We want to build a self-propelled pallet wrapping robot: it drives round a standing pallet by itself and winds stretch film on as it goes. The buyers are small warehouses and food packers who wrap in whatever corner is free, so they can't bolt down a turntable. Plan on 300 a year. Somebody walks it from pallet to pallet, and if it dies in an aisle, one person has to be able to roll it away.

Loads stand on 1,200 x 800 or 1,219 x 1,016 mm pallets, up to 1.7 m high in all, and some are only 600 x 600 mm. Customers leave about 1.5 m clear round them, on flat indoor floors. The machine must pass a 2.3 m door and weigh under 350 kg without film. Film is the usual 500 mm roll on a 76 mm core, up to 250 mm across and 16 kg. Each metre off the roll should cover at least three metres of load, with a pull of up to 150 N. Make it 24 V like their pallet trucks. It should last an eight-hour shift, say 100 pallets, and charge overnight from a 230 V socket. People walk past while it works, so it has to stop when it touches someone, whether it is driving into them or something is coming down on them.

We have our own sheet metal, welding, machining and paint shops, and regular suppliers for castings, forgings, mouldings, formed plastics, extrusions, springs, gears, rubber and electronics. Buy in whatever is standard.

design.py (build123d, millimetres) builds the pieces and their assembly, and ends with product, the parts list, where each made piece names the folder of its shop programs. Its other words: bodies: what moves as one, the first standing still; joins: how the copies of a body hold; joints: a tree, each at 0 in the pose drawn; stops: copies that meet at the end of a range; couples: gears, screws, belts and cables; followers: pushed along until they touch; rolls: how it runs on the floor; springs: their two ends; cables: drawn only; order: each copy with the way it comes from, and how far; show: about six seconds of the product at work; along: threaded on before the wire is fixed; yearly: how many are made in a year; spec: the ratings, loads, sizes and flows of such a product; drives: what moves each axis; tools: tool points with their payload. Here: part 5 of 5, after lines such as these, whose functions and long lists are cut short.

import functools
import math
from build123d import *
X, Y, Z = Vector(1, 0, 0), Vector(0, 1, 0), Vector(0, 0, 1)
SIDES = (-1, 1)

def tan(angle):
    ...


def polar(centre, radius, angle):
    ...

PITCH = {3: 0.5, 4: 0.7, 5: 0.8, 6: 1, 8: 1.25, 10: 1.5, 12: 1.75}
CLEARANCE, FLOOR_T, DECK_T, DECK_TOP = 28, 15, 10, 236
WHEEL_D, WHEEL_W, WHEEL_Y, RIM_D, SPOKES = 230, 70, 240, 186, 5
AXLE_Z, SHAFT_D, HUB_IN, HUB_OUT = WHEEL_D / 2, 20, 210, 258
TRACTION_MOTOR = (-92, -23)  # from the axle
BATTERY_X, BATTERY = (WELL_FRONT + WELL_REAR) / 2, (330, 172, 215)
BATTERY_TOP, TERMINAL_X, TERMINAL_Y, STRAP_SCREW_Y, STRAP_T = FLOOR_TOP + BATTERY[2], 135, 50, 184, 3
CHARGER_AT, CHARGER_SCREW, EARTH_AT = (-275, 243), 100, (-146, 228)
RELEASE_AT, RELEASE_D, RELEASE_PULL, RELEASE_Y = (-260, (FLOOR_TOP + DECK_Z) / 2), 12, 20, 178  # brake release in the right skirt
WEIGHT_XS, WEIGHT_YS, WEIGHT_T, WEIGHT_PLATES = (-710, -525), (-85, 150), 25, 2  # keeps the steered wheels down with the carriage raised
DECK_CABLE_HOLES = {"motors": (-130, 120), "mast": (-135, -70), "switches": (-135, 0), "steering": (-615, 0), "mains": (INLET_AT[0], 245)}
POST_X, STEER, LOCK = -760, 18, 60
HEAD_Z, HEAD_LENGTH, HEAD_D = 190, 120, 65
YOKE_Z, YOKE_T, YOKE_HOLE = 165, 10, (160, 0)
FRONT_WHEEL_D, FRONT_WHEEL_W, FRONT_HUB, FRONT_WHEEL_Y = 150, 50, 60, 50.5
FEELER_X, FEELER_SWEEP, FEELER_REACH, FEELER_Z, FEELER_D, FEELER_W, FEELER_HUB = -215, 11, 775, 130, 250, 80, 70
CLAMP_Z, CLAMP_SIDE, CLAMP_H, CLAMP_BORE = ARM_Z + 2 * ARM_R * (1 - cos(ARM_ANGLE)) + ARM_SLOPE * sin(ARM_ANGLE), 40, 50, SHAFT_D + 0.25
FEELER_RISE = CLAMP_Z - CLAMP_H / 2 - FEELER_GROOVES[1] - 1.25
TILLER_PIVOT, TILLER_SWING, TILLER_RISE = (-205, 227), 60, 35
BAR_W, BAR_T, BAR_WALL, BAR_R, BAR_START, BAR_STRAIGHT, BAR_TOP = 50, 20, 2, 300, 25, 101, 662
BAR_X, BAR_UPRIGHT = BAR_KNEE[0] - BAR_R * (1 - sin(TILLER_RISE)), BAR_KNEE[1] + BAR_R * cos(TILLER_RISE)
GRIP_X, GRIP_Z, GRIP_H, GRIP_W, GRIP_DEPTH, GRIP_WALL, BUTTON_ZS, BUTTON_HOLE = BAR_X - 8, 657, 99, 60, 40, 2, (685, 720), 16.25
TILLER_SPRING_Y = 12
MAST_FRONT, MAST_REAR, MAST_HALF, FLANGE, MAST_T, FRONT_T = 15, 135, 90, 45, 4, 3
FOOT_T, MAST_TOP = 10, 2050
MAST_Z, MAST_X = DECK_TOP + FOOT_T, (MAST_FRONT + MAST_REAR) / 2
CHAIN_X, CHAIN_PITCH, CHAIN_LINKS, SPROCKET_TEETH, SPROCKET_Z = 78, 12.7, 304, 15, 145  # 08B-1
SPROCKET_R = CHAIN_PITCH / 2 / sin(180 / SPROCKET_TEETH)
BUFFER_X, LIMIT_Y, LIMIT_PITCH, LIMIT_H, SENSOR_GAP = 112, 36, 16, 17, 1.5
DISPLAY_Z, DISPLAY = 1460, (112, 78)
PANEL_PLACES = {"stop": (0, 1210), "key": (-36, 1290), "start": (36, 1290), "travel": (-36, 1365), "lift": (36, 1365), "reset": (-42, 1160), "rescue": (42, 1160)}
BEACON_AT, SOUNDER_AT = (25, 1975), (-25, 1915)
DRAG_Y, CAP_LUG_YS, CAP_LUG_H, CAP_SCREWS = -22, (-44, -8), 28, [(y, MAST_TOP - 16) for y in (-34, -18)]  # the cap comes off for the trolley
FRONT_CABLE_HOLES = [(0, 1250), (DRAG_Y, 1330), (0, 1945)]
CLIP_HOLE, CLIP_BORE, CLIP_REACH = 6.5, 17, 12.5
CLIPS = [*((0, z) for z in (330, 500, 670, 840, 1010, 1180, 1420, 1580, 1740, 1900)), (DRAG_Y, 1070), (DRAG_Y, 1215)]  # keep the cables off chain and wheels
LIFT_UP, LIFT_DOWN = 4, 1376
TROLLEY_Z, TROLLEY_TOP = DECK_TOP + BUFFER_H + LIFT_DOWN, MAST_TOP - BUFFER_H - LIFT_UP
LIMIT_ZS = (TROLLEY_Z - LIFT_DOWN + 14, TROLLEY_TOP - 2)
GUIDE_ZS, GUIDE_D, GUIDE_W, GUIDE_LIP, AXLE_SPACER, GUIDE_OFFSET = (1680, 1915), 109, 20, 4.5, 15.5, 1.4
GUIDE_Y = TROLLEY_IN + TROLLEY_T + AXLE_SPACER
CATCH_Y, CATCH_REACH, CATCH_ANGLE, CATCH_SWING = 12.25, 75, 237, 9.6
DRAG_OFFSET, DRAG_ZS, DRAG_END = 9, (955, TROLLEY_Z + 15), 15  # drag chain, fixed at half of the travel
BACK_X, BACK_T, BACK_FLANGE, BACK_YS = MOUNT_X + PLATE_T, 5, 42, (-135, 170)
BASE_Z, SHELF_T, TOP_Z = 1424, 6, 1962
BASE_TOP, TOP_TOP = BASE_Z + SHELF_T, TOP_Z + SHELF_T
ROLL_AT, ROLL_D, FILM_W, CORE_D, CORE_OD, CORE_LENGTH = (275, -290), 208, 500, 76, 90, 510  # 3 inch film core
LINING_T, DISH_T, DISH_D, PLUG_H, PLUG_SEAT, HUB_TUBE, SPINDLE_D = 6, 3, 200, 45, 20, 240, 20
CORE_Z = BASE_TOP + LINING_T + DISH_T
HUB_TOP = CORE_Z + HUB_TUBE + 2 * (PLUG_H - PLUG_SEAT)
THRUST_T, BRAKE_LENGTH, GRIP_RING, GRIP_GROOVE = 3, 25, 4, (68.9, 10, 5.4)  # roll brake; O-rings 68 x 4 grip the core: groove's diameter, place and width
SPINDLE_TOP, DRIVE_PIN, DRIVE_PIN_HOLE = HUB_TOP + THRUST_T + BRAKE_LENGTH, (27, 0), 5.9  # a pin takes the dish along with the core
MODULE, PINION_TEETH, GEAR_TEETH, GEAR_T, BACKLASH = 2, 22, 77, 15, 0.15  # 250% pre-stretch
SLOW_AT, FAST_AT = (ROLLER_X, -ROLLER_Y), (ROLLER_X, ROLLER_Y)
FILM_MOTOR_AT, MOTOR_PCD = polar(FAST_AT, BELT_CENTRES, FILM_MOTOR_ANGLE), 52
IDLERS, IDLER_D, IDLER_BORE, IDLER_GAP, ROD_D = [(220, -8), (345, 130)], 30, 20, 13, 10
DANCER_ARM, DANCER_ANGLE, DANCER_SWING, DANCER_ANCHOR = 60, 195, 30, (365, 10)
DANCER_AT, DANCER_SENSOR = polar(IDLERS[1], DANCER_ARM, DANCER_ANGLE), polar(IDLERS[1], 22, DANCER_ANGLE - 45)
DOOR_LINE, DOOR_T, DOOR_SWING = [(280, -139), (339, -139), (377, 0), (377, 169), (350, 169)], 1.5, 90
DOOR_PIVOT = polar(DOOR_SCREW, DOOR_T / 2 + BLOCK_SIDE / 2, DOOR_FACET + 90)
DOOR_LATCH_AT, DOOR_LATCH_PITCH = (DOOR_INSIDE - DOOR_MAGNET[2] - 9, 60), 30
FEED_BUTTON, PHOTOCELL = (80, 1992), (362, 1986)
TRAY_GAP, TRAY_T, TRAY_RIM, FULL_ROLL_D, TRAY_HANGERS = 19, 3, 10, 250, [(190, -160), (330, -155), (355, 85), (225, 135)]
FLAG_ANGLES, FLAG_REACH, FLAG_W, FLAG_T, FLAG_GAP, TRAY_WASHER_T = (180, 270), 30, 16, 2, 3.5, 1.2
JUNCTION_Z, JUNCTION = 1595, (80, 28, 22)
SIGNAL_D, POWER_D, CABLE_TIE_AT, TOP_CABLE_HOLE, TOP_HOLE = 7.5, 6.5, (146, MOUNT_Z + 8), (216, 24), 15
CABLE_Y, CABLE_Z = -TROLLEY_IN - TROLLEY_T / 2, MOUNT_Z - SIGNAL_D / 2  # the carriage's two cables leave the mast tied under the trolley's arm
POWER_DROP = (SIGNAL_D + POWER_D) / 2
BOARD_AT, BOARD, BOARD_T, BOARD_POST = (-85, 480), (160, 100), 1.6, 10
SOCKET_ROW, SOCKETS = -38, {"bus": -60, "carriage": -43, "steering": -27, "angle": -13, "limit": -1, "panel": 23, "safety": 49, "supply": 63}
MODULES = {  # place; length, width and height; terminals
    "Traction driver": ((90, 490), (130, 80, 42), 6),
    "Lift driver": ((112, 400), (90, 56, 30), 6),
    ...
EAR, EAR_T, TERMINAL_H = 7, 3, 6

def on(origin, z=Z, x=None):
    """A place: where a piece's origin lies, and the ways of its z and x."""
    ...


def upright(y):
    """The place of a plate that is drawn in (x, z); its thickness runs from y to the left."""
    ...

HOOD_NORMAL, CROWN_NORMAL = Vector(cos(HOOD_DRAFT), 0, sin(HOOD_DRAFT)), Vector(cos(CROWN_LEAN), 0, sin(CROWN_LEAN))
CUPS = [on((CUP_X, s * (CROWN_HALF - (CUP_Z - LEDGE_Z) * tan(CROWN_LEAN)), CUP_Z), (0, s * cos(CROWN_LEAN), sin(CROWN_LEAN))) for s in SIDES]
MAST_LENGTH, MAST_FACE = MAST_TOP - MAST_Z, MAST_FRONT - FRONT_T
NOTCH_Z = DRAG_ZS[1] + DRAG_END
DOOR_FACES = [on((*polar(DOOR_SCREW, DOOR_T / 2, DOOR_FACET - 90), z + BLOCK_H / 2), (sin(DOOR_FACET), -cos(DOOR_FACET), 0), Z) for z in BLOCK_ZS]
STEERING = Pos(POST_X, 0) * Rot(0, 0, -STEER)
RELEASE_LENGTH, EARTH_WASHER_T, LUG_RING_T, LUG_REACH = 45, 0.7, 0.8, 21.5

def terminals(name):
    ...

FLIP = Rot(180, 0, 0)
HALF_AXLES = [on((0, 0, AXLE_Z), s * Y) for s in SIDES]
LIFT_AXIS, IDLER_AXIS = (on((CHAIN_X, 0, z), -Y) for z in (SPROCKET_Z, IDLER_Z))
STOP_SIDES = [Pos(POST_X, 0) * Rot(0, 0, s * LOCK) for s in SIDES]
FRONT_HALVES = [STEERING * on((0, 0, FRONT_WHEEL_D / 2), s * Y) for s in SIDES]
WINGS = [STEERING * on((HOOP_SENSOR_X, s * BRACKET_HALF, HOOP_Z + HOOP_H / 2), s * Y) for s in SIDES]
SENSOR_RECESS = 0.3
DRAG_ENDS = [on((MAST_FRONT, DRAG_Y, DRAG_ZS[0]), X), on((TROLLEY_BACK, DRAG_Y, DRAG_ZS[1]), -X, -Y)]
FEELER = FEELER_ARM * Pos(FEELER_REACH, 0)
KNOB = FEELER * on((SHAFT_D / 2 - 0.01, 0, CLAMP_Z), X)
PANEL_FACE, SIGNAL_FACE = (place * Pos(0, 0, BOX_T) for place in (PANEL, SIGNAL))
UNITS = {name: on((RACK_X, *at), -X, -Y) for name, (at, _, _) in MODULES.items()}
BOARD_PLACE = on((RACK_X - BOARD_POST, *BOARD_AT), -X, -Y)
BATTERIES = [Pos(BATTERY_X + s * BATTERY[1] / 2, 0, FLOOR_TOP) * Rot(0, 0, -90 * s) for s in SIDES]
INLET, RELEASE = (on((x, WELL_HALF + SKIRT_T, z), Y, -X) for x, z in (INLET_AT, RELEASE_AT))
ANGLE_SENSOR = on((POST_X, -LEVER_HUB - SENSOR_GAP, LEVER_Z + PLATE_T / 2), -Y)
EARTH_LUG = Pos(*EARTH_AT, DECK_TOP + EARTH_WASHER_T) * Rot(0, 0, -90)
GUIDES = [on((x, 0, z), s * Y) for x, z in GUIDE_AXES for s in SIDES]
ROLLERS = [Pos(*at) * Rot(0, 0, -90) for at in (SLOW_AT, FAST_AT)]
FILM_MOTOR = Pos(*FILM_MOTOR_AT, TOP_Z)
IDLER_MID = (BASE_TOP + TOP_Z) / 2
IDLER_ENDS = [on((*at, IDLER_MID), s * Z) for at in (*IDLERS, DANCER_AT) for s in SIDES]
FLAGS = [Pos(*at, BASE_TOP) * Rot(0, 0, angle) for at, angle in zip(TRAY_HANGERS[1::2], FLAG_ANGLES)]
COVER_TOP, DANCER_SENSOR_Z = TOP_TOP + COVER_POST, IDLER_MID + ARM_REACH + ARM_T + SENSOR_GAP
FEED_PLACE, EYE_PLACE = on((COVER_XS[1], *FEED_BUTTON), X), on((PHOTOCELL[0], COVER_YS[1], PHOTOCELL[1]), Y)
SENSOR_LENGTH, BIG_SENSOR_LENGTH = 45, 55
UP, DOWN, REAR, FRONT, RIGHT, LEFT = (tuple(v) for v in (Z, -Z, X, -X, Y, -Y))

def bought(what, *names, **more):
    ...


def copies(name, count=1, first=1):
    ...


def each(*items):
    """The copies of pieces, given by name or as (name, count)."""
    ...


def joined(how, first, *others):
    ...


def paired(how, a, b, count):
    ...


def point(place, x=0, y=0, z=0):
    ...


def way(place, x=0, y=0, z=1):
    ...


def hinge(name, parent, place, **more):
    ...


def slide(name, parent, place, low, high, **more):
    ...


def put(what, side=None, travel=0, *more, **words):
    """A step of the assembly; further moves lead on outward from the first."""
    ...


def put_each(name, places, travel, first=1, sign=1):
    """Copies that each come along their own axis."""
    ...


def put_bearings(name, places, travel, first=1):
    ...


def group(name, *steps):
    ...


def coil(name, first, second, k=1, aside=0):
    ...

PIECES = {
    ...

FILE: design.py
    **bought("ISO7380 M8x20", "Wheel screw, thread lock", "Sprocket screw, thread lock", "Roller pin screw, thread lock"),
    **bought("ISO7380 M10x25", "Spindle screw, thread lock"),
}

WHEELS, FRONT_WHEELS, ROLLER_NAMES = ("left wheel", "right wheel"), ("left front wheel", "right front wheel"), ("slow roller", "fast roller")
GUIDE_NAMES = [f"{level} {hand} guide wheel" for level in ("lower", "upper") for hand in ("left", "right")]
IDLER_NAMES = ("entry roller", "turning roller", "dancer roller")

BODIES = {
    "chassis": ["Deck-1"],
    **{name: [f"{piece}-{k}" for piece in ("Half shaft", "Wheel key", "Drive wheel", "Drive tyre", "Wheel washer", "Wheel screw, thread lock")] for k, name in enumerate(WHEELS, 1)},
    "steering": each("Steering post", ("Head bearing inner ring", 2), "Bearing sleeve", "Steering yoke", "Yoke grommet", "Stop lug", ("Spring tab", 2), ("Tiller rod", 1, 2), ("Tiller cheek", 2), "Post spacer", "Steering lever",
                     "Lever post", "Post washer", "Post screw, thread lock", "Front axle", "Axle set screw, thread lock", ("Axle washer", 2), ("Front wheel bearings", 2), ("Axle circlip", 2),
                     "Bumper tab", "Bumper bracket", "Bumper band", "Bumper facing", ("Bumper clamp", 2), ("Bumper screw, thread lock", 4), ("Bumper sensor", 2), ("Bumper sensor nut", 2), "Feeler arm", "Feeler clamp",
                     ("Tiller pin", 2), ("Tiller pin clip", 2), ("Tiller spring", 2)),
    **{name: [f"Front wheel-{k}", f"Front tyre-{k}"] for k, name in enumerate(FRONT_WHEELS, 1)},
    "feeler knob": ["Feeler knob-1"],
    "brake release": ["Brake release handle-1"],
    "feeler height": each("Feeler spindle", ("Feeler circlip", 3), "Feeler wheel race"),
    "feeler wheel": each("Feeler wheel", "Feeler tyre"),
    "tiller": each("Tiller bar", ("Tiller lug", 2), "Tiller rod", "Tiller head", "Head floor", "Tiller loop", "Head cap", ("Jog button", 2), ("Jog button nut", 2)),
    "drive sprocket": each("Lift shaft", "Lift key", "Drive sprocket", "Sprocket washer", "Sprocket screw, thread lock"),
    "idler sprocket": ["Idler sprocket-1"],
    "lift": each(("Trolley side", 2), "Trolley back", "Trolley mount", "Chain anchor", "Anchor plate", ("Anchor screw, thread lock", 3), "Cable tie", ("Guide axle", 2), ("Axle spacer", 8), ("Guide bearing inner ring", 4), ("Side pad", 4),
                 ("Pad shim", 4), ("Pad screw, thread lock", 4), "Spring post", "Catch spring", ("Drag chain end", 1, 2), "Drag chain moving screw", "Junction box", ("Junction box screw", 2),
                 "Carriage back", ("Carriage screw, thread lock", 4), ("Carriage nut", 4), "Carriage base", "Carriage top", ("Base screw, thread lock", 3), ("Top screw, thread lock", 3), "Carriage grommet", ("Roller pin", 2),
                 ("Roller pin screw, thread lock", 2), ("Roller bearing inner ring", 2), ("Roller bearing outer ring", 2, 3), ("Bearing housing", 2), ("Housing screw, thread lock", 6),
                 "Film gearmotor", ("Film motor washer", 4), ("Film motor screw, thread lock", 4), "Film belt", ("Idler bearing inner ring", 4), ("Idler rod", 2), ("Idler sleeve", 2), ("Idler spacer", 4), ("Idler screw, thread lock", 4),
                 ("Spring bobbin", 1, 2), "Bobbin screw, thread lock", "Dancer spring", "Dancer sensor", "Dancer sensor nut", ("Hinge pin", 2), "Door stop pin", "Door latch", ("Door latch screw", 2),
                 "Top cover", ("Cover standoff", 3), ("Cover screw", 3), "Feed button", "Feed button nut", "Photocell", ("Photocell nut", 2), ("Tray sensor", 2), ("Tray sensor screw, thread lock", 4),
                 "Roll spindle", "Spindle screw, thread lock", "Friction washer", "Brake spring", "Hub washer", "Hub screw, thread lock"),
    **{name: [f"Guide wheel-{k}", f"Guide bearing outer ring-{k}"] for k, name in enumerate(GUIDE_NAMES, 1)},
    "fall catch": each("Fall catch", "Catch shoe", "Catch spring pin"),
    **{name: [*(f"{piece}-{k}" for piece in ("Roller tube", "Roller foot", "Roller coat", "Roller journal", "Roller key", "Roller bearing outer ring", "End washer", "End screw, thread lock")),
              f"Roller bearing inner ring-{k + 2}", *each(*on_top)] for k, name, on_top in zip((1, 2), ROLLER_NAMES, (("Gear spacer", "Slow gear"), ("Roller pulley", "Fast gear")))},
    "film motor": each("Film motor shaft", "Film motor key", "Motor pulley", ("End washer", 1, 3), ("End screw, thread lock", 1, 3)),
    "dancer": each(("Dancer arm", 2), "Dancer rod", ("Idler sleeve", 1, 3), ("Dancer spacer", 2), ("Dancer washer", 2), ("Dancer screw, thread lock", 2), ("Idler bearing inner ring", 2, 5), "Spring bobbin"),
    **{name: [f"Idler roller-{k}", *copies("Idler bearing outer ring", 2, 2 * k - 1)] for k, name in enumerate(IDLER_NAMES, 1)},
    "door": each("Door", ("Hinge block", 2), ("Door screw, thread lock", 2), ("Door stud", 2), "Door magnet", ("Door magnet nut, thread lock", 2)),
    "safety tray": each("Safety tray", ("Tray screw, thread lock", 4), ("Tray sleeve", 4), ("Tray washer", 4), ("Tray flag", 2), ("Tray nut", 4)),
    "film roll": each("Hub tube", ("Core plug", 2), ("Core grip ring", 2), "Dish pin", "Thrust washer", "Roll dish", "Film core", "Film roll"),
}

JOINS = [
    *joined("weld", "Deck-1", ("Bulkhead", 2), "Left skirt", "Right skirt", ("Axle cheek", 2), "Rear frame", "Lift bracket", "Head tube", ("Stop tab", 2), "Spring anchor", "Sensor tab"),
    *joined("weld", "Floor plate-1", ("Bulkhead", 2), "Left skirt", "Right skirt"),
    *joined("weld", "Bulkhead-2", ("Axle cheek", 2)),
    *joined("weld", "Rear frame-1", ("Axle cheek", 2), "Lift bracket"),
    *paired("weld", "Axle cheek", "Axle saddle", 2),
    *joined("weld", "Steering yoke-1", "Steering post", "Stop lug", ("Spring tab", 2), ("Tiller cheek", 2), "Bumper tab", "Feeler arm"),
    *joined("weld", "Bumper tab-1", "Bumper bracket"),
    *joined("weld", "Feeler arm-1", "Feeler clamp"),
    *joined("weld", "Steering lever-1", "Lever post"),
    *joined("weld", "Tiller bar-1", ("Tiller lug", 2), "Head floor", "Tiller loop"),
    *joined("weld", "Tiller rod-1", ("Tiller lug", 2)),
    *joined("weld", "Tiller rod-2", ("Spring tab", 2)),
    *joined("weld", "Tiller head-1", "Head floor", "Tiller loop"),
    *joined("weld", "Mast foot-1", ("Mast channel", 2), "Mast front"),
    *joined("weld", "Mast cap-1", "Cap lug"),
    *joined("weld", "Mast front-1", ("Mast channel", 2), "Ratchet bar"),
    *joined("weld", "Idler hanger-1", "Tension nut"),
    *joined("weld", "Carriage back-1", ("Carriage nut", 4)),
    *joined("weld", "Door-1", ("Door stud", 2)),  # by capacitor discharge, which leaves no mark outside
    *joined("weld", "Trolley back-1", ("Trolley side", 2)),
    *joined("weld", "Anchor plate-1", "Chain anchor"),
    *joined("weld", "Trolley mount-1", ("Trolley side", 2)),
    *[join for name in ("Roller journal", "Roller foot", "Roller coat") for join in paired("press", "Roller tube", name, 2)],
    *joined("glue", "Bumper band-1", "Bumper facing"),
    *joined("glue", "Battery strap-1", "Battery pad"),
    *joined("press", "Mast strip-1", ("Clinch nut", 4)),
    *joined("glue", "Crown-1", ("Finger cup", 2)),
    *joined("glue", "Carriage base-1", "Friction washer"),
    *joined("press", "Steering post-1", "Head bearing inner ring"),
    *[[f"Bearing housing-{k}", f"Roller bearing outer ring-{k + 2}", "press"] for k in (1, 2)],
    *paired("press", "Guide wheel", "Guide bearing outer ring", 4),
    *[[f"Roller journal-{k}", f"Roller bearing inner ring-{k + 2}", "press"] for k in (1, 2)],
    *paired("press", "Roller foot", "Roller bearing outer ring", 2),
    *[[f"Idler roller-{(k + 1) // 2}", f"Idler bearing outer ring-{k}", "press"] for k in range(1, 7)],
    *joined("press", "Hub tube-1", ("Core plug", 2)),
    *joined("press", "Core plug-1", "Dish pin"),
    *joined("press", "Fall catch-1", "Catch shoe", "Catch spring pin"),
    *joined("press", "Carriage base-1", "Hinge pin", "Door stop pin"),
    *joined("press", "Carriage top-1", ("Hinge pin", 1, 2)),
    *joined("press", "Tiller head-1", "Head cap"),
    *joined("linked", "Trolley side-1", "Cable tie"),
    *joined("snap", "Mast front-1", ("Cable clip", len(CLIPS))),
    *joined("snap", "Front axle-1", ("Axle circlip", 2)),
    *joined("snap", "Feeler spindle-1", ("Feeler circlip", 3)),
    *joined("crimp", "Hood-1", ("Rivet nut", 4)),
    *joined("crimp", "Crown-1", ("Rivet nut", 2, 5)),
    *joined("rests", "Crown-1", "Hood"),
    *[[copy, "Floor plate-1", "rests"] for copy in copies("Battery", 2)],  # the strap holds them down
    *joined("rests", "Film core-1", "Roll dish"),
]

FEELER_AXIS, LIFT_RATIO = FEELER * Pos(0, 0, CLAMP_Z), math.radians(SPROCKET_R)
JOINTS = [
    *[hinge(name, "chassis", on(place.position + Vector(way(place)) * WHEEL_Y, -Y)) for name, place in zip(WHEELS, HALF_AXLES)],
    hinge("steering", "chassis", Pos(POST_X, 0, HEAD_Z + HEAD_LENGTH / 2), range=[STEER - LOCK, STEER + LOCK], holds_by="load"),
    *[hinge(name, "steering", place * Pos(0, 0, FRONT_WHEEL_Y)) for name, place in zip(FRONT_WHEELS, FRONT_HALVES)],
    {**hinge("feeler knob", "steering", KNOB, range=[0, 2520], comes_out=True), "type": "screw", "pitch": PITCH[10]},
    slide("feeler height", "steering", FEELER_AXIS, 0, FEELER_RISE, after={"feeler knob": 360}, holds_by=["Feeler knob-1", "Feeler spindle-1"]),
    hinge("feeler wheel", "feeler height", FEELER * Pos(0, 0, FEELER_Z)),
    slide("brake release", "chassis", RELEASE, 0, RELEASE_PULL, holds_by=["Brake release sleeve-1", "Brake release handle-1"]),
    hinge("tiller", "steering", STEERING * upright(0) * Pos(*TILLER_PIVOT), range=[0, TILLER_SWING]),
    slide("lift", "chassis", Pos(MAST_X, 0, sum(GUIDE_ZS) / 2), -LIFT_DOWN, LIFT_UP),
    hinge("drive sprocket", "chassis", LIFT_AXIS),
    hinge("idler sprocket", "chassis", IDLER_AXIS),
    *[hinge(name, "lift", place * Pos(0, 0, GUIDE_Y)) for name, place in zip(GUIDE_NAMES, GUIDES)],
    hinge("fall catch", "lift", GUIDES[1] * Pos(0, 0, CATCH_Y), range=[0, CATCH_SWING]),
    *[hinge(name, "lift", place * Pos(0, 0, IDLER_MID)) for name, place in zip(ROLLER_NAMES, ROLLERS)],
    hinge("film motor", "lift", FILM_MOTOR),
    hinge("dancer", "lift", Pos(*IDLERS[1], IDLER_MID), range=[-DANCER_SWING, 0]),
    *[hinge(name, parent, place) for name, parent, place in zip(IDLER_NAMES, ("lift", "lift", "dancer"), IDLER_ENDS[1::2])],
    hinge("door", "lift", Pos(*DOOR_PIVOT, IDLER_MID), range=[-DOOR_SWING, 0], holds_by="hand"),  # the magnetic catch keeps it shut
    slide("safety tray", "lift", Pos(*SLOW_AT, BASE_Z), 0, TRAY_GAP, holds_by="load"),  # it also tilts on its sleeves
    hinge("film roll", "lift", Pos(*ROLL_AT, CORE_Z + HUB_TUBE / 2)),
]

AHEAD, SIDEWAYS = way(STEERING, -1, 0, 0), way(STEERING, 0, 1, 0)
OPPOSITE = lambda v: [-c for c in v]
ORDER = [
    # Chassis
    put("Deck-1"),
    *[put(copy, DOWN, 50) for copy in each(("Bulkhead", 2), "Floor plate", ("Axle cheek", 2), ("Axle saddle", 2), "Lift bracket", ("Stop tab", 2))],
    put("Rear frame-1", REAR, 30), put("Left skirt-1", LEFT, 100), put("Right skirt-1", RIGHT, 100), put("Head tube-1", UP, 60), put(each("Spring anchor", "Sensor tab"), UP, 30),
    put(copies("Deck grommet", len(DECK_CABLE_HOLES)), UP, 30), *[put(copy, UP, 30) for copy in copies("Counterweight", WEIGHT_PLATES)], put(copies("Counterweight screw, thread lock", 2), UP, 70),
    put(each("Brake release sleeve", "Brake release handle"), RIGHT, 60), put("Brake release nut-1", LEFT, 45, (0, 0, 50), (0, -226, 0), (0, 0, 100)),
    put("Mains inlet-1", RIGHT, 40), put(copies("Inlet screw, thread lock", 2), RIGHT, 20),
    *[put(f"Steering buffer-{k}", way(place, 0, -s, 0), 30) for k, s, place in zip((1, 2), SIDES, STOP_SIDES)],
    put(copies("Hood post", 4), UP, 30), put(copies("Hood post screw", 4), DOWN, 40),
    # Lift gearmotor and transaxle
    group("lift drive", put(each("Lift gearmotor", "Lift shaft")), put("Lift key-1", REAR, 20)),
    put("@lift drive", DOWN, 220), put(copies("Lift motor screw, thread lock", 4), LEFT, 40),
    put("Drive sprocket-1", LEFT, 40), put("Sprocket washer-1", LEFT, 20), put("Sprocket screw, thread lock-1", LEFT, 30),
    put(each("Transaxle", ("Half shaft", 2)), DOWN, 180), put(copies("Transaxle screw, thread lock", 4), DOWN, 80), put(copies("Wheel key", 2), REAR, 20),
    *[put([f"Drive wheel-{k}", f"Drive tyre-{k}"], way(place), 80) for k, place in enumerate(HALF_AXLES, 1)],
    *put_each("Wheel washer", HALF_AXLES, 30), *put_each("Wheel screw, thread lock", HALF_AXLES, 40),
    # Steering
    group("steering", put("Steering post-1"), put("Steering yoke-1", UP, 180),
          *[put(copy, UP, 30) for copy in each("Stop lug", ("Spring tab", 2), ("Tiller cheek", 2))], put("Tiller rod-2", OPPOSITE(SIDEWAYS), 70),
          put("Bumper tab-1", DOWN, 30), put("Bumper bracket-1", DOWN, 40), put("Feeler arm-1", DOWN, 30),
          put("Feeler clamp-1", way(FEELER, 1, 0, 0), 30), put("Yoke grommet-1", UP, 30), *put_bearings("Head bearing", [Pos()], 150), put("Bearing sleeve-1", UP, 150),
          put("Front axle-1", SIDEWAYS, 130), put("Axle set screw, thread lock-1", DOWN, 30), *put_each("Axle washer", FRONT_HALVES, 80),
          *[put([f"{piece}-{k}" for piece in ("Front wheel bearings", "Front wheel", "Front tyre")], way(place), 80) for k, place in enumerate(FRONT_HALVES, 1)],
          *put_each("Axle circlip", FRONT_HALVES, 20),
          *put_each("Bumper sensor", WINGS, 60, sign=-1), *put_each("Bumper sensor nut", WINGS, 60, sign=-1),
          put("Bumper band-1", DOWN, 100), put("Bumper facing-1", in_place="wound"),  # it is unrolled and stuck round the band
          *put_each("Bumper clamp", WINGS, 20),
          *[put(copies("Bumper screw, thread lock", 2, k), way(place), 20) for k, place in zip((1, 3), WINGS)]),
    put("@steering", DOWN, 260), *put_bearings("Head bearing", [Pos()], 40, 2), put("Post spacer-1", UP, 30),
    group("lever", put("Steering lever-1"), put("Lever post-1", UP, 20)),
    put("@lever", UP, 30), put("Post washer-1", UP, 20), put("Post screw, thread lock-1", UP, 30), put("Steering spring-1", UP, 60),
    put("Steering angle sensor-1", LEFT, 40), put("Angle sensor nut-1", LEFT, 30),
    put("Feeler spindle-1", DOWN, 260), put("Feeler circlip-3", UP, 20), put("Feeler circlip-2", DOWN, 90),
    put(each("Feeler wheel race", "Feeler wheel", "Feeler tyre"), DOWN, 100), put("Feeler circlip-1", DOWN, 20), put("Feeler knob-1", way(KNOB), 30),
    # Tiller
    group("tiller", put("Tiller bar-1"), put("Tiller lug-1", OPPOSITE(SIDEWAYS), 20), put("Tiller lug-2", SIDEWAYS, 20), put("Tiller rod-1", SIDEWAYS, 80),
          put("Head floor-1", UP, 20), put("Tiller head-1", UP, 20), put("Tiller loop-1", AHEAD, 40), put(copies("Jog button", 2), AHEAD, 40),
          *[put(f"Jog button nut-{k}", OPPOSITE(AHEAD), 25, (0, 0, 90)) for k in (2, 1)], put("Head cap-1", UP, 30)),
    put("@tiller", UP, 120), put(copies("Tiller pin", 2), OPPOSITE(SIDEWAYS), 100), put(copies("Tiller pin clip", 2), SIDEWAYS, 20), put(copies("Tiller spring", 2), UP, 60),
    # Mast and trolley
    group("trolley", put("Trolley back-1"), put("Trolley side-1", LEFT, 30), put("Trolley side-2", RIGHT, 30), put("Trolley mount-1", REAR, 30),
          put("Spring post-1", LEFT, 12), put("Drag chain end-2", FRONT, 110), put("Drag chain moving screw-1", REAR, 20),
          group("catch", put("Fall catch-1"), put("Catch shoe-1", LEFT, 30), put("Catch spring pin-1", RIGHT, 20)), put("@catch", FRONT, 100),
          *[put(copy, DOWN, 80) for copy in copies("Axle spacer", 4, 5)], put(copies("Guide axle", 2), RIGHT, 150), put("Catch spring-1", FRONT, 30),
          *put_each("Axle spacer", GUIDES, 40),
          *[step for k, place in enumerate(GUIDES, 1) for step in (
              group(f"guide wheel {k}", put(f"Guide wheel-{k}"), *put_bearings("Guide bearing", [place], 30, k)), put(f"@guide wheel {k}", way(place), 30))],
          *put_each("Pad shim", GUIDES, 20), *put_each("Side pad", GUIDES, 20), *put_each("Pad screw, thread lock", GUIDES, 40)),
    group("idler", put("Idler hanger-1"), put("Tension nut-1", REAR, 50), put(each("Idler sprocket", "Idler sprocket race"), REAR, 70), put("Idler bolt-1", RIGHT, 70), put("Idler nut-1", LEFT, 30)),
    group("cap", put("Mast cap-1"), put("Cap lug-1", DOWN, 20), put(copies("Upper buffer", 2), DOWN, 20), put("@idler", DOWN, 30),
          put(each("Tension screw, nylon patch", "Hanger guide screw, thread lock"), UP, 50)),
    group("mast", put("Mast foot-1"), put(copies("Mast channel", 2), UP, 30), put("Mast front-1", FRONT, 30), put("Ratchet bar-1", REAR, 140),
          put(copies("Cable clip", len(CLIPS)), REAR, 140), put(copies("Mast grommet", len(FRONT_CABLE_HOLES)), FRONT, 20),
          put(copies("Limit switch", 2), REAR, 140), put(copies("Limit switch screw, thread lock", 4), REAR, 140),
          put("Drag chain end-1", REAR, 140), put("Drag chain fixed screw-1", FRONT, 20),
          put(each(("Panel standoff", 2), ("Signal standoff", 2)), FRONT, 20), put(copies("Standoff screw", 4), REAR, 140)),
    put(copies("Lower buffer", 2), UP, 20), put("@mast", UP, 60), put(copies("Mast foot screw, thread lock", 6), UP, 30),
    put("@trolley", UP, MAST_TOP - TROLLEY_Z + 40), put("@cap", UP, 130), put(copies("Mast cap screw, thread lock", 2), FRONT, 20),
    group("anchor", put("Anchor plate-1"), put("Chain anchor-1", FRONT, 30)),
    put("@anchor", DOWN, 120, (60, 0, 0)), put("Lift chain-1", in_place="threaded"), put(copies("Anchor screw, thread lock", 3), REAR, 30),
    group("strip", put("Mast strip-1"), put(copies("Clinch nut", 4), FRONT, 10)),
    put("@strip", UP, MAST_LENGTH + 20), put(copies("Mast tie", 2), REAR, 30), put(copies("Tie screw, thread lock", 8), REAR, 30),
    put("Rear plate-1", REAR, 40), put("Chain cover-1", REAR, 20), put(copies("Rear plate screw, thread lock", 6), REAR, 20), put("Belly plate-1", DOWN, 20), put(copies("Belly screw, thread lock", 4), DOWN, 20),
    # Film carriage
    *[group(name, put(f"Roller tube-{k}"), put(f"Roller journal-{k}", UP, 30), put(f"Roller foot-{k}", DOWN, 40), put(f"Roller coat-{k}", UP, 600),
            *put_bearings("Roller bearing", [FLIP], 30, k)) for k, name in enumerate(ROLLER_NAMES, 1)],
    *[group(name, put(f"Idler roller-{k}"), put(f"Idler sleeve-{k}", UP, 520), *put_bearings("Idler bearing", [FLIP, Pos()], 20, 2 * k - 1), put(bar, UP, 560))
      for k, name, bar in zip((1, 2, 3), IDLER_NAMES, each(("Idler rod", 2), "Dancer rod"))],
    group("dancer", put("@turning roller"), put("@dancer roller", FRONT, 40), *put_each("Dancer spacer", IDLER_ENDS[4:], 60), *put_each("Dancer arm", IDLER_ENDS[4:], 60), put("Spring bobbin-1", UP, 50),
          *put_each("Dancer washer", IDLER_ENDS[4:], 20), *put_each("Dancer screw, thread lock", IDLER_ENDS[4:], 30), *put_each("Idler spacer", IDLER_ENDS[2:4], 20, 3)),
    group("door", put("Door-1"), put(copies("Door stud", 2), FRONT, 20), put("Door magnet-1", FRONT, 20), put(copies("Door magnet nut, thread lock", 2), FRONT, 20),
          put(copies("Hinge block", 2), way(DOOR_FACES[0], z=-1), 20), put(copies("Door screw, thread lock", 2), way(DOOR_FACES[0]), 20)),
    group("back", put("Carriage back-1"), put(copies("Carriage nut", 4), REAR, 50)),
    group("carriage", put("Carriage base-1"), put("@back", UP, 30), put(copies("Base screw, thread lock", 3), DOWN, 20), put(each("Hinge pin", "Door stop pin"), UP, 30),
          put(copies("Tray sensor", 2), UP, 20), put(copies("Tray sensor screw, thread lock", 4), UP, 30), put("Safety tray-1", DOWN, 20), put(copies("Tray screw, thread lock", 4), DOWN, 50),
          *[put(each(item), UP, 50) for item in (("Tray sleeve", 4), ("Tray washer", 4), ("Tray flag", 2), ("Tray nut", 4))],
          put("Junction box-1", REAR, 30), put(copies("Junction box screw", 2), REAR, 30),
          put(copies("Roller pin", 2), UP, 20), put(copies("Roller pin screw, thread lock", 2), DOWN, 30),
          put("Friction washer-1", UP, 20), put("Roll spindle-1", UP, 20), put("Spindle screw, thread lock-1", DOWN, 30),
          *[put(f"@{name}", UP, 30) for name in ROLLER_NAMES], put("Idler spacer-1", UP, 20), put("@entry roller", UP, 30), put("Idler spacer-2", UP, 20), put("@dancer", UP, 30),
          put(["Idler screw, thread lock-1", "Idler screw, thread lock-3"], DOWN, 30), put("@door", UP, 30),
          group("top plate", put("Carriage top-1"), put("Door latch-1", DOWN, 30), put(copies("Door latch screw", 2), UP, 30)),

          put("@top plate", UP, 80), put(copies("Top screw, thread lock", 3), UP, 20), put(["Idler screw, thread lock-2", "Idler screw, thread lock-4"], UP, 30), put("Hinge pin-2", UP, 30),
          *[step for k in (1, 2) for step in (group(f"housing {k}", put(f"Bearing housing-{k}"), *put_bearings("Roller bearing", [FLIP], 20, k + 2)), put(f"@housing {k}", UP, 80))],
          put(copies("Housing screw, thread lock", 6), UP, 30),
          put(copies("Roller key", 2), LEFT, 15), put("Gear spacer-1", UP, 60),
          put(each("Film gearmotor", "Film motor shaft"), DOWN, 55, (0, 120, 0)), put(copies("Film motor washer", 4), UP, 20), put("Film motor key-1", REAR, 15),
          group("belt drive", put(each("Roller pulley", "Motor pulley")), put("Film belt-1", in_place="wound")),  # the belt goes on with both pulleys in it
          put("@belt drive", UP, 60), put(copies("Film motor screw, thread lock", 4), UP, 60), put("Slow gear-1", UP, 30), put("Fast gear-1", UP, 30),
          put(copies("End washer", 3), UP, 20), put(copies("End screw, thread lock", 3), UP, 20),
          put("Spring bobbin-2", UP, 20), put("Bobbin screw, thread lock-1", UP, 50), put("Dancer spring-1", UP, 40), put("Dancer sensor-1", UP, 30), put("Dancer sensor nut-1", UP, 50), put("Carriage grommet-1", UP, 20),
          put(copies("Cover standoff", 3), UP, 20),
          group("top cover", put("Top cover-1"), put("Feed button-1", REAR, 50), put("Feed button nut-1", FRONT, 50), put("Photocell-1", RIGHT, 70),
                put("Photocell nut-1", LEFT, 60), put("Photocell nut-2", RIGHT, 20)),
          put("@top cover", UP, 110), put(copies("Cover screw", 3), UP, 20),
          put("Roll dish-1", UP, 345),
          group("hub", put("Hub tube-1"), *put_each("Core plug", [FLIP, Pos()], 40), put("Dish pin-1", DOWN, 30), *put_each("Core grip ring", [FLIP, Pos()], 30)),
          put("@hub", UP, 345), put("Thrust washer-1", UP, 40), put("Brake spring-1", UP, 40), put("Hub washer-1", UP, 20), put("Hub screw, thread lock-1", UP, 30)),
    put("@carriage", REAR, 40), put(copies("Carriage screw, thread lock", 4), FRONT, 30), put("Cable tie-1", in_place="tied"),
    # Controls, batteries and hoods
    group("panel", put("Panel box-1"), put(each("Display", "Emergency stop button", "Key switch", "Start button", "Reset button", "Rescue button", ("Speed knob", 2)), FRONT, 50),
          put(each(("Display screw", 2), ("Panel nut", len(PANEL_PLACES))), REAR, 60)),
    group("signal box", put("Signal box-1"), put(each("Beacon", "Sounder"), FRONT, 50), put(copies("Signal nut", 2), REAR, 100)),
    put("@panel", FRONT, 70), put("@signal box", FRONT, 100),
    put(each(("Panel screw", 2), ("Signal box screw", 2)), FRONT, 20),
    group("electrical plate", put("Electrical plate-1"), put(each(*MODULES, ("Board standoff", 4)), FRONT, 30), put(copies("Unit screw, nylon patch", 2 * len(MODULES)), FRONT, 30),
          put("Control board-1", FRONT, 20), put(copies("Board screw", 4), FRONT, 20)),
    put("@electrical plate", UP, 40), put(copies("Electrical plate screw", 3), UP, 330),
    put("Charger-1", UP, 30), put("Earth lock washer-1", UP, 20), put("Earth lug-1", UP, 20), put(each(("Charger screw", 2), "Earth screw"), UP, 20),
    group("hood", put("Hood-1"), put(copies("Rivet nut", 4), tuple(HOOD_NORMAL), 20), put(copies("Crown latch", 2), tuple(HOOD_NORMAL), 20), put(copies("Latch screw", 4), tuple(HOOD_NORMAL), 30)),
    put("@hood", UP, 330, (-200, 0, 0)), put(copies("Hood washer", 4), UP, 20), put(copies("Hood screw", 4), UP, 30),
    put("Battery-1", REAR, BATTERY[1], (0, 0, 500)), put("Battery-2", UP, 500),
    group("strap", put("Battery strap-1"), put("Battery pad-1", DOWN, 40)),
    put("@strap", UP, 50, (0, -15, 0), (0, 0, 400), turn={"at": [BATTERY_X, STRAP_SCREW_Y + 12, DECK_TOP], "axis": [-1, 0, 0], "angle": 25}), put(copies("Strap screw", 2), UP, 450),
    group("crown", put("Crown-1"), *put_each("Finger cup", CUPS, 20), put(copies("Rivet nut", 2, 5), tuple(CROWN_NORMAL), 20)),
    put("@crown", UP, 120, (-200, 0, 0)), put(copies("Latch keeper", 2), tuple(CROWN_NORMAL), 20), put(copies("Keeper screw", 2), tuple(CROWN_NORMAL), 40),
    put(each("Film core", "Film roll"), UP, 345, (0, -240, 0)),
]


def cable(d, finish, *stops):
    """A cable along straight runs with round corners; a body's name stands before the points that it carries."""
    bodies, points = [], []
    for stop in stops:
        if isinstance(stop, str):
            body = stop
        else:
            bodies.append(body)
            points.append(Vector(*stop))
    ways = [(b - a).normalized() for a, b in zip(points, points[1:])]
    wanted = [0, *(4 * d * tan(a.get_angle(b) / 2) for a, b in zip(ways, ways[1:])), 0]
    room = [min(1, ((b - a).length - 0.5) / (p + q or 1)) for a, b, p, q in zip(points, points[1:], wanted, wanted[1:])]
    through = [(bodies[0], points[0], ways[0])]
    for k in range(1, len(ways)):
        lead = wanted[k] * min(room[k - 1], room[k])
        through += [(bodies[k], points[k] - ways[k - 1] * lead, ways[k - 1]), (bodies[k], points[k] + ways[k] * lead, ways[k])]
    through.append((bodies[-1], points[-1], ways[-1]))
    return {"d": d, "finish": finish, "through": [[body, [round(v, 2) for v in at], [round(v, 4) for v in heading]] for body, at, heading in through]}


def stud(name, k):
    return point(UNITS[name] * Pos(*terminals(name)[k]), z=TERMINAL_H)


def socket(name, aside=0):
    return point(BOARD_PLACE, SOCKETS[name] + aside, SOCKET_ROW, BOARD_T)


def ahead(start, x):
    """From a terminal on the electrical plate, forward to a cable's own layer."""
    return start, (x, *start[1:])


def link(d, finish, a, b, x):
    return cable(d, finish, "chassis", *ahead(a, x), *reversed(ahead(b, x)))


def down(hole, dx, dy, top, bottom):
    x, y = DECK_CABLE_HOLES[hole]
    return (x + dx, y + dy, top), (x + dx, y + dy, bottom)


def riser(name, *levels):
    """A cable's own place in the clips on the mast's front."""
    return [(*BUNDLE[name], z) for z in levels]


def steered(*points):
    return [point(STEERING, *p) for p in points]


def on_carriage(d, y, *points, side=1):
    """From the junction box's upper or lower side."""
    return cable(d, BLACK, "lift", (JUNCTION_X, y, JUNCTION_Z + side * JUNCTION[1] / 2), (JUNCTION_X, y, JUNCTION_Z + side * 60), *points)


def through_top(dx, dy):
    x, y = TOP_CABLE_HOLE[0] + dx, TOP_CABLE_HOLE[1] + dy
    return (x, y, TOP_Z - 70), (x, y, OVER_GEARS)


def into_panel(name, level, x):
    """Up the mast and through the lowest grommet, into the panel box."""
    z = FRONT_CABLE_HOLES[0][1] + BUNDLE[name][0] - CLIP_X
    return *riser(name, level, z), (x, BUNDLE[name][1], z)


def to_drag_chain(dy):
    """From the panel box back into the mast, and down to the drag chain's fixed end."""
    y, z = DRAG_Y + dy, FRONT_CABLE_HOLES[1][1] - 2
    return (U_TURN, y, z), (CLIP_X, y, z), (CLIP_X, y, DRAG_ZS[0] + 95), (DRAG_FIXED[0], y, DRAG_ZS[0] + 45), (DRAG_FIXED[0], y, DRAG_FIXED[2])


def from_drag_chain(dy, dx, drop):
    """From the drag chain's moving end, out under the trolley's arm."""
    x, y, z = DRAG_MOVING
    return (x, y + dy, z), (x, y + dy, NOTCH_Z + 8), (x + dx, CABLE_Y, CABLE_Z - 42), (x + dx, CABLE_Y, CABLE_Z - drop)


def from_display(dy, level):
    """From the display's terminal strip, back into the mast and up its clips."""
    y, z = DRAG_Y + dy, FRONT_CABLE_HOLES[1][1] + 5
    return (U_TURN, dy - 7, DISPLAY_FOOT), (U_TURN, y + 2, z), (CLIP_X, y, z), (CLIP_X, dy, z + 55), (CLIP_X, dy, level)


def forward(start, z):
    """From the electrical plate to the nose, along the batteries' left side."""
    return *ahead(start, -156), (-156, -178, z), (-440, -178, z)


BLACK, PLUS, MINUS = "black rubber", "red rubber", "blue rubber"
POLES = [[point(place, s * TERMINAL_X, TERMINAL_Y, BATTERY[2] + 12) for s in SIDES] for place in BATTERIES]  # minus, plus
RAISED = lambda at, z: (at[0], at[1], z)
DRAG_FIXED, DRAG_MOVING = (point(place, 0, -DRAG_END, DRAG_OFFSET) for place in DRAG_ENDS)
BAR_MOUTH = polar(TILLER_PIVOT, 12, 180 - TILLER_RISE)
BAR_BEND = [polar((BAR_X + BAR_R, BAR_UPRIGHT), BAR_R, 180 + k * (90 - TILLER_RISE) / 5) for k in range(5, -1, -1)]
CLIP_X, U_TURN, DISPLAY_FOOT, JUNCTION_X, OVER_GEARS = MAST_FRONT + CLIP_REACH, -22, DISPLAY_Z - DISPLAY[1] / 2 + 4, BACK_X + 16, COVER_TOP - 11
BUNDLE = {name: (CLIP_X + x, y) for name, (x, y) in {"carriage": (-1, -4.2), "panel": (-1, 4.2), "film motor": (5, 0), "stop": (-5.8, 0)}.items()}
CHARGER_ENDS = [CHARGER_AT[0] + s * (CHARGER_SCREW - 12) for s in SIDES]
MOTOR_LEADS = [(FILM_MOTOR_AT[0] + s * 8, FILM_MOTOR_AT[1], TOP_Z - 235) for s in SIDES]
TRAY_LEADS = [point(place, FLAG_REACH + 14, 0, 7) for place in FLAGS]

# Rails: batteries, 24 V, through the 80 A fuse and the battery plug, 10 mm2. Every thinner wire has a fuse of its own where it branches off.
#   Drive rail, 24 V 49 A rated, 112 A peak, through the contactor: traction driver (10 mm2; motor 26 A rated, 60 A peak; brake 1 A; encoder),
#   lift driver (15 A fuse, 4 mm2; motor 11 A rated, 22 A peak; brake 0.5 A; encoder), film driver (15 A fuse, 4 mm2; motor 11 A rated, 29 A peak; encoder).
#   Control rail, 24 V 1 A, through a 3 A fuse and the key switch: board, display, gyro, beacon, sounder, sensors, safety relay and the contactor's coil; the board makes 5 V.
#   The charger, 12 A, joins through a 15 A fuse and inhibits travel; it takes 230 V from the inlet, and its earth goes to a screw of its own in the deck.
# The board commands the drivers and the display and reads the gyro, which counts the laps, over RS-485. It reads knobs, start, feed and jog buttons, limit
#   switches. While wrapping, ten laps a pallet, it holds hoop and roll to 0.5 m/s, for which it slows in corners by the steering angle sensor, and the traction
#   motor to its rated 26 A. It holds backing to 0.3 m/s, and stops at full lock, when the feeler has lost the load.
# Stop button, bumper sensors, door switch and tray sensors lie in the safety relay's two channels. The relay takes the torque off all three drivers, whereupon
#   both brakes close, and drops the contactor, whose mirror contact it watches; it comes back only with the reset button. While the rescue button is held, it
#   passes over the tray and the bumper, never the stop button, and the board allows only lifting and backing, at creep speed.
# The film motor has a cable of its own, 2 x 1.5 mm2; the carriage's other cable carries its encoder and the signals.
CABLES = [
    # Supply
    cable(7, BLACK, "chassis", POLES[0][1], RAISED(POLES[0][1], 310), RAISED(POLES[1][0], 310), POLES[1][0]),
    cable(7, PLUS, "chassis", POLES[1][1], RAISED(POLES[1][1], 385), *reversed(ahead(stud("Fuse holder", 0), -160))),
    cable(7, MINUS, "chassis", POLES[0][0], RAISED(POLES[0][0], 318), (-200, -155, 318), *reversed(ahead(stud("Battery plug", 2), -150))),
    link(7, PLUS, stud("Fuse holder", 1), stud("Battery plug", 3), -125),
    link(7, PLUS, stud("Battery plug", 0), stud("Contactor", 2), -154),
    link(7, PLUS, stud("Contactor", 0), stud("Traction driver", 4), -155),
    link(7, MINUS, stud("Battery plug", 1), stud("Traction driver", 3), -147),
    link(6, PLUS, stud("Contactor", 0), stud("Drive fuses", 0), -148),
    link(6, PLUS, stud("Battery plug", 0), stud("Supply fuses", 0), -116),
    *[link(4.5, PLUS, stud("Drive fuses", k), stud(name, 4), x) for k, name, x in ((1, "Lift driver", -140), (2, "Film driver", -134))],
    *[link(4.5, MINUS, stud("Battery plug", 1), stud(name, 3), x) for name, x in (("Lift driver", -141), ("Film driver", -136))],
    link(3, PLUS, socket("supply", -1.25), stud("Supply fuses", 1), -140),
    link(3, MINUS, socket("supply", 1.25), stud("Battery plug", 1), -134),
    # Charger
    cable(6, BLACK, "chassis", point(INLET, z=-30), point(INLET, z=-95), *down("mains", 0, 0, 212, 290), (CHARGER_ENDS[0], DECK_CABLE_HOLES["mains"][1], 290)),
    *[cable(4.5, finish, "chassis", (CHARGER_ENDS[1], CHARGER_AT[1], z), (-157, CHARGER_AT[1], z), (-157, 150, z), *reversed(ahead(end, -157)))
      for finish, z, end in ((PLUS, 280, stud("Supply fuses", 2)), (MINUS, 295, stud("Battery plug", 1)))],
    cable(3, BLACK, "chassis", (CHARGER_ENDS[1], CHARGER_AT[1], 330), (-159, CHARGER_AT[1], 330), *reversed(ahead(socket("safety", 2.5), -159))),
    cable(4, "#8fb31e rubber", "chassis", (CHARGER_ENDS[1], EARTH_AT[1], 265), (-168, EARTH_AT[1], 265), (-172, 175, 250), point(EARTH_LUG, LUG_REACH + 31, 0, 2), point(EARTH_LUG, LUG_REACH, 0, 2)),  # earth
    # Bus (terminal 2 of the drivers) and torque off (terminal 5)
    link(4, BLACK, socket("bus"), stud("Traction driver", 2), -140),
    link(4, BLACK, stud("Safety relay", 5), stud("Traction driver", 5), -151),
    *[link(4, BLACK, stud(a, k), stud(b, k), x) for k in (2, 5) for a, b, x in (("Traction driver", "Lift driver", -130), ("Lift driver", "Film driver", -118))],
    link(4, BLACK, stud("Film driver", 2), stud("Gyro", 0), -118),
    link(4, BLACK, socket("safety", -2.5), stud("Safety relay", 4), -152),
    link(4, BLACK, stud("Safety relay", 3), stud("Contactor", 1), -155),
    link(4, BLACK, socket("carriage"), stud("Film driver", 0), -145),
    link(4, BLACK, stud("Safety relay", 0), stud("Film driver", 0), -158),
    # Motors, with their brakes and encoders
    cable(9, BLACK, "chassis", *ahead(stud("Traction driver", 1), -152), (-152, 116, 350), *down("motors", -4.5, -3, 270, AXLE_Z + TRACTION_MOTOR[1] + 52)),
    cable(5, BLACK, "chassis", *ahead(stud("Traction driver", 0), -140), *down("motors", -3, 6, 290, AXLE_Z + TRACTION_MOTOR[1] + 52)),
    cable(POWER_D, BLACK, "chassis", *ahead(stud("Lift driver", 1), -128), *down("motors", 5.5, 1, 270, SPROCKET_Z + 55)),
    cable(4, BLACK, "chassis", *ahead(stud("Lift driver", 0), -120), *down("motors", 4.5, -6, 270, SPROCKET_Z + 55)),
    cable(6, BLACK, "chassis", point(RELEASE, z=-RELEASE_LENGTH), (RELEASE_AT[0], RELEASE_Y, RELEASE_AT[1]), (TRACTION_MOTOR[0] - 3, RELEASE_Y, RELEASE_AT[1])),  # brake release, a pull cable
    # Up the mast
    cable(SIGNAL_D, BLACK, "chassis", *ahead(stud("Film driver", 0), -149), (-149, 60, 290), *down("mast", -4, -4, 290, 180), *into_panel("carriage", 180, U_TURN), *to_drag_chain(-3.5)),
    cable(POWER_D, BLACK, "chassis", *ahead(stud("Film driver", 1), -141), (-141, 60, 282), *down("mast", 4.5, 0, 282, 196), *into_panel("film motor", 196, U_TURN), *to_drag_chain(3.7)),
    {"d": 14, "finish": "black plastic", "through": [["chassis", DRAG_FIXED, DOWN], ["lift", DRAG_MOVING, UP]]},  # the drag chain, with the carriage's two cables side by side in it
    cable(SIGNAL_D, BLACK, "chassis", *ahead(socket("panel"), -135), *down("mast", -4, 4, 300, 188), *into_panel("panel", 188, U_TURN), (U_TURN, BUNDLE["panel"][1], DISPLAY_FOOT)),
    cable(5, BLACK, "chassis", *ahead(stud("Safety relay", 2), -155), *down("switches", -3, -4, 270, 205), *into_panel("stop", 205, -12), (-12, 0, PANEL_PLACES["stop"][1] + 10)),
    *[cable(2.5, BLACK, "chassis", (-12, -u / 6, PANEL_PLACES["stop"][1] - 7), (-12, -u * 5 / 6, z + 7)) for u, z in (PANEL_PLACES["reset"], PANEL_PLACES["rescue"])],
    *[cable(2.5, BLACK, "chassis", (x, -u * k, DISPLAY_FOOT), (x, -u * k, z), (x, -u * 26 / 36, z)) for (u, z), k, x in
      ((PANEL_PLACES["key"], 0.33, -16), (PANEL_PLACES["start"], 0.33, -30), (PANEL_PLACES["travel"], 0.44, -16), (PANEL_PLACES["lift"], 0.44, -30))],
    cable(4, BLACK, "chassis", *from_display(-2.2, FRONT_CABLE_HOLES[2][1]), (-15, -8, FRONT_CABLE_HOLES[2][1]), (-15, -BEACON_AT[0], BEACON_AT[1]), point(SIGNAL_FACE, *BEACON_AT, -36)),
    cable(3, BLACK, "chassis", *(point(SIGNAL_FACE, *at, z) for at, z in ((BEACON_AT, -36), (BEACON_AT, -50), (SOUNDER_AT, -50), (SOUNDER_AT, -36)))),
    cable(3.5, BLACK, "chassis", *from_display(2.2, LIMIT_ZS[1] - 50), (23, LIMIT_Y - 8, LIMIT_ZS[1])),
    cable(3.5, BLACK, "chassis", *ahead(socket("limit"), -143), (-143, 4, 290), *down("switches", -2.5, 4, 262, 195.5), (22, 24, 195.5), (22, 24, LIMIT_ZS[0] - 16), (23, LIMIT_Y - 8, LIMIT_ZS[0])),
    # Carriage
    cable(SIGNAL_D, BLACK, "lift", *from_drag_chain(-3.5, -3.5, 0), (185, CABLE_Y, CABLE_Z), (182, -32, 1650), (182, -32, JUNCTION_Z + JUNCTION[1] / 2)),
    cable(POWER_D, BLACK, "lift", *from_drag_chain(3.7, 3.5, POWER_DROP), (177, CABLE_Y, CABLE_Z - POWER_DROP), (172, CABLE_Y, 1670), (172, 70, 1670), RAISED(MOTOR_LEADS[0], 1670), MOTOR_LEADS[0]),
    on_carriage(4, 32, RAISED(MOTOR_LEADS[1], 1680), MOTOR_LEADS[1]),
    on_carriage(3.5, -30, (JUNCTION_X, -30, BASE_TOP + 9), (207, -60, BASE_TOP + 9), (268, -98, BASE_TOP + 7), (268, *TRAY_LEADS[0][1:]), TRAY_LEADS[0], side=-1),
    on_carriage(3.5, 30, (JUNCTION_X, 30, BASE_TOP + 50), (TRAY_LEADS[1][0], 60, BASE_TOP + 7), TRAY_LEADS[1], side=-1),
    on_carriage(3.5, 24, *through_top(-2, 2), RAISED(DANCER_SENSOR, OVER_GEARS), RAISED(DANCER_SENSOR, DANCER_SENSOR_Z + SENSOR_LENGTH)),
    on_carriage(3.5, 16, *through_top(2, 2), (PHOTOCELL[0], 125, OVER_GEARS), (PHOTOCELL[0], 125, PHOTOCELL[1]), point(EYE_PLACE, z=8 - BIG_SENSOR_LENGTH)),
    on_carriage(3, 8, *through_top(0, -2), (337, FEED_BUTTON[0], OVER_GEARS), (337, *FEED_BUTTON), point(FEED_PLACE, z=-36)),
    on_carriage(3, 0, (208, 16, 1900), (208, 16, TOP_Z - 6), (245, 0, TOP_Z - 6), (DOOR_LATCH_AT[0], 0, TOP_Z - 6), (DOOR_LATCH_AT[0], DOOR_LATCH_AT[1] - 23, TOP_Z - 6)),
    # Steering
    *[cable(4, BLACK, "chassis", *forward(stud("Safety relay", 1), 308 + s * 2.5), *down("steering", 3, s * 4, 308 + s * 2.5, 205), (-545, 50 + s * 4, 200), (-530, -40 + s * 4, 195),
            "steering", *steered((YOKE_HOLE[0], s * 4, 195), (YOKE_HOLE[0], s * 4, 130), (100, s * 130, 110)), point(place, z=-SENSOR_RECESS - BIG_SENSOR_LENGTH - 25),
            point(place, z=-SENSOR_RECESS - BIG_SENSOR_LENGTH)) for s, place in zip(SIDES, WINGS)],
    cable(4, BLACK, "chassis", *forward(socket("steering"), 315), *down("steering", -4, 0, 315, 210), (-560, 70, 208), (-550, -10, 200),
          "steering", *steered((170, 35, 178), (100, 42, 178), (-100, 42, 178), (-135, 15, 178), (-222, 15, 178), (-222, 15, 215)),
          "tiller", *steered((BAR_MOUTH[0] - 8, 15, BAR_MOUTH[1] + 5), *((x, 15, z) for x, z in BAR_BEND), (BAR_X, 20, BAR_TOP), (GRIP_X, 20, BUTTON_ZS[0]), (GRIP_X, 7, BUTTON_ZS[0]))),
    cable(2.5, BLACK, "tiller", *steered(*((GRIP_X + x, 0, z) for x, z in ((4, BUTTON_ZS[0]), (14, BUTTON_ZS[0]), (14, BUTTON_ZS[1]), (4, BUTTON_ZS[1]))))),
    cable(3.5, BLACK, "chassis", *forward(socket("angle"), 320), (-520, -100, 320), point(ANGLE_SENSOR, z=SENSOR_LENGTH + 25), point(ANGLE_SENSOR, z=SENSOR_LENGTH)),
]

product = {
    "name": "Self-propelled pallet wrapping robot",
    "yearly": 300,
    "pieces": PIECES,
    "bodies": BODIES,
    "joins": JOINS,
    "joints": JOINTS,
    "stops": [
        *[{"joint": "steering", "at": STEER + s * LOCK, "between": ["Stop lug-1", f"Steering buffer-{k}"]} for k, s in enumerate(SIDES, 1)],
        *[{"joint": "tiller", "at": at, "between": ["Tiller lug-1", "Tiller pin-2"]} for at in (0, TILLER_SWING)],
        {"joint": "brake release", "at": 0, "between": ["Brake release handle-1", "Brake release sleeve-1"]},
        {"joint": "feeler height", "at": 0, "between": ["Feeler circlip-3", "Feeler clamp-1"]},
        {"joint": "feeler height", "at": FEELER_RISE, "between": ["Feeler circlip-2", "Feeler clamp-1"]},
        {"joint": "lift", "at": -LIFT_DOWN, "between": ["Trolley side-1", "Lower buffer-1"]},
        {"joint": "lift", "at": LIFT_UP, "between": ["Trolley side-1", "Upper buffer-1"]},
        {"joint": "fall catch", "at": CATCH_SWING, "between": ["Fall catch-1", "Ratchet bar-1"]},
        *[{"joint": "dancer", "at": at, "between": ["Spring bobbin-1", "Carriage top-1"]} for at in (-DANCER_SWING, 0)],
        {"joint": "door", "at": 0, "between": ["Door magnet-1", "Door latch-1"]},
        {"joint": "door", "at": -DOOR_SWING, "between": ["Door-1", "Door stop pin-1"]},
        {"joint": "safety tray", "at": 0, "between": ["Tray washer-1", "Carriage base-1"]},
        {"joint": "safety tray", "at": TRAY_GAP, "between": ["Safety tray-1", "Carriage base-1"]},
    ],
    "couples": [
        {"follows": "drive sprocket", "drive": "lift", "ratio": 1 / LIFT_RATIO, "between": ["Chain anchor-1", "Drive sprocket-1"], "belt": "Lift chain-1"},
        {"follows": "idler sprocket", "drive": "drive sprocket", "between": ["Idler sprocket-1", "Drive sprocket-1"], "belt": "Lift chain-1"},
        {"follows": "fast roller", "drive": "film motor", "between": ["Roller pulley-1", "Motor pulley-1"], "belt": "Film belt-1"},
        {"follows": "slow roller", "drive": "fast roller", "ratio": -PINION_TEETH / GEAR_TEETH, "between": ["Slow gear-1", "Fast gear-1"]},
    ],
    "rolls": {"along": [-1, 0, 0], "wheels": [[name, f"Drive tyre-{k}"] for k, name in enumerate(WHEELS, 1)] + [[name, f"Front tyre-{k}"] for k, name in enumerate(FRONT_WHEELS, 1)]},
    "followers": [{"joint": "fall catch", "between": ["Catch shoe-1", "Lift chain-1"], "toward": 1}],
    "cables": CABLES,
    "springs": [{"copy": "Brake spring-1", "from": ["film roll", [*ROLL_AT, HUB_TOP + THRUST_T]], "to": ["lift", [*ROLL_AT, SPINDLE_TOP]]},
                coil("steering", "steering", "chassis"), coil("dancer", "lift", "dancer"), coil("catch", "lift", "fall catch"),
                *(coil("tiller", "steering", "tiller", k, s * TILLER_SPRING_Y) for k, s in enumerate(SIDES, 1))],
    "drives": [  # one motor turns both wheels through the differential; each is listed with half of its torque
        *[{"joint": name, "by": ["Transaxle-1", f"Half shaft-{k}"], "rated": 20, "peak": 45, "speed": 630, "brake": True, "with": other} for k, name, other in zip((1, 2), WHEELS, WHEELS[::-1])],
        {"joint": "lift", "by": ["Lift gearmotor-1", "Lift shaft-1"], "rated": 1200, "peak": 2400, "speed": 80, "brake": True},
        {"joint": "film motor", "by": ["Film gearmotor-1", "Film motor shaft-1"], "rated": 4.6, "peak": 12, "speed": 2250},
    ],
    "tools": [{"on": "Roll spindle-1", "at": [*ROLL_AT, HUB_TOP], "payload_kg": 16}],
    "order": ORDER,
    "show": [
        {"move": {"tiller": TILLER_SWING - 15, "steering": STEER}, "seconds": 0.8},
        {"move": {"tiller": 0, "lift": -LIFT_DOWN}, "seconds": 1.6},
        {"move": {"roll": 600, "lift": -900, "film motor": -1080, "film roll": -100, "dancer": -DANCER_SWING / 2, "feeler wheel": -275}, "seconds": 1.4, "steady": True},
        {"move": {"roll": 900, "lift": -450, "steering": -24, "film motor": -2160, "film roll": -200, "dancer": -DANCER_SWING, "feeler wheel": -410}, "seconds": 1.2, "steady": True},
        {"move": {"roll": 1300, "lift": 0, "steering": 0, "film motor": -3240, "film roll": -300, "dancer": 0, "feeler wheel": -595}, "seconds": 1.2, "steady": True},
    ],
    "spec": {"size": [None, None, 2070], "grams": 300000, "volts": 24, "run_hours": 8,
             "loads": [{"on": "Idler roller-3", "newtons": 150, "way": RIGHT}]},  # the film's pull
}
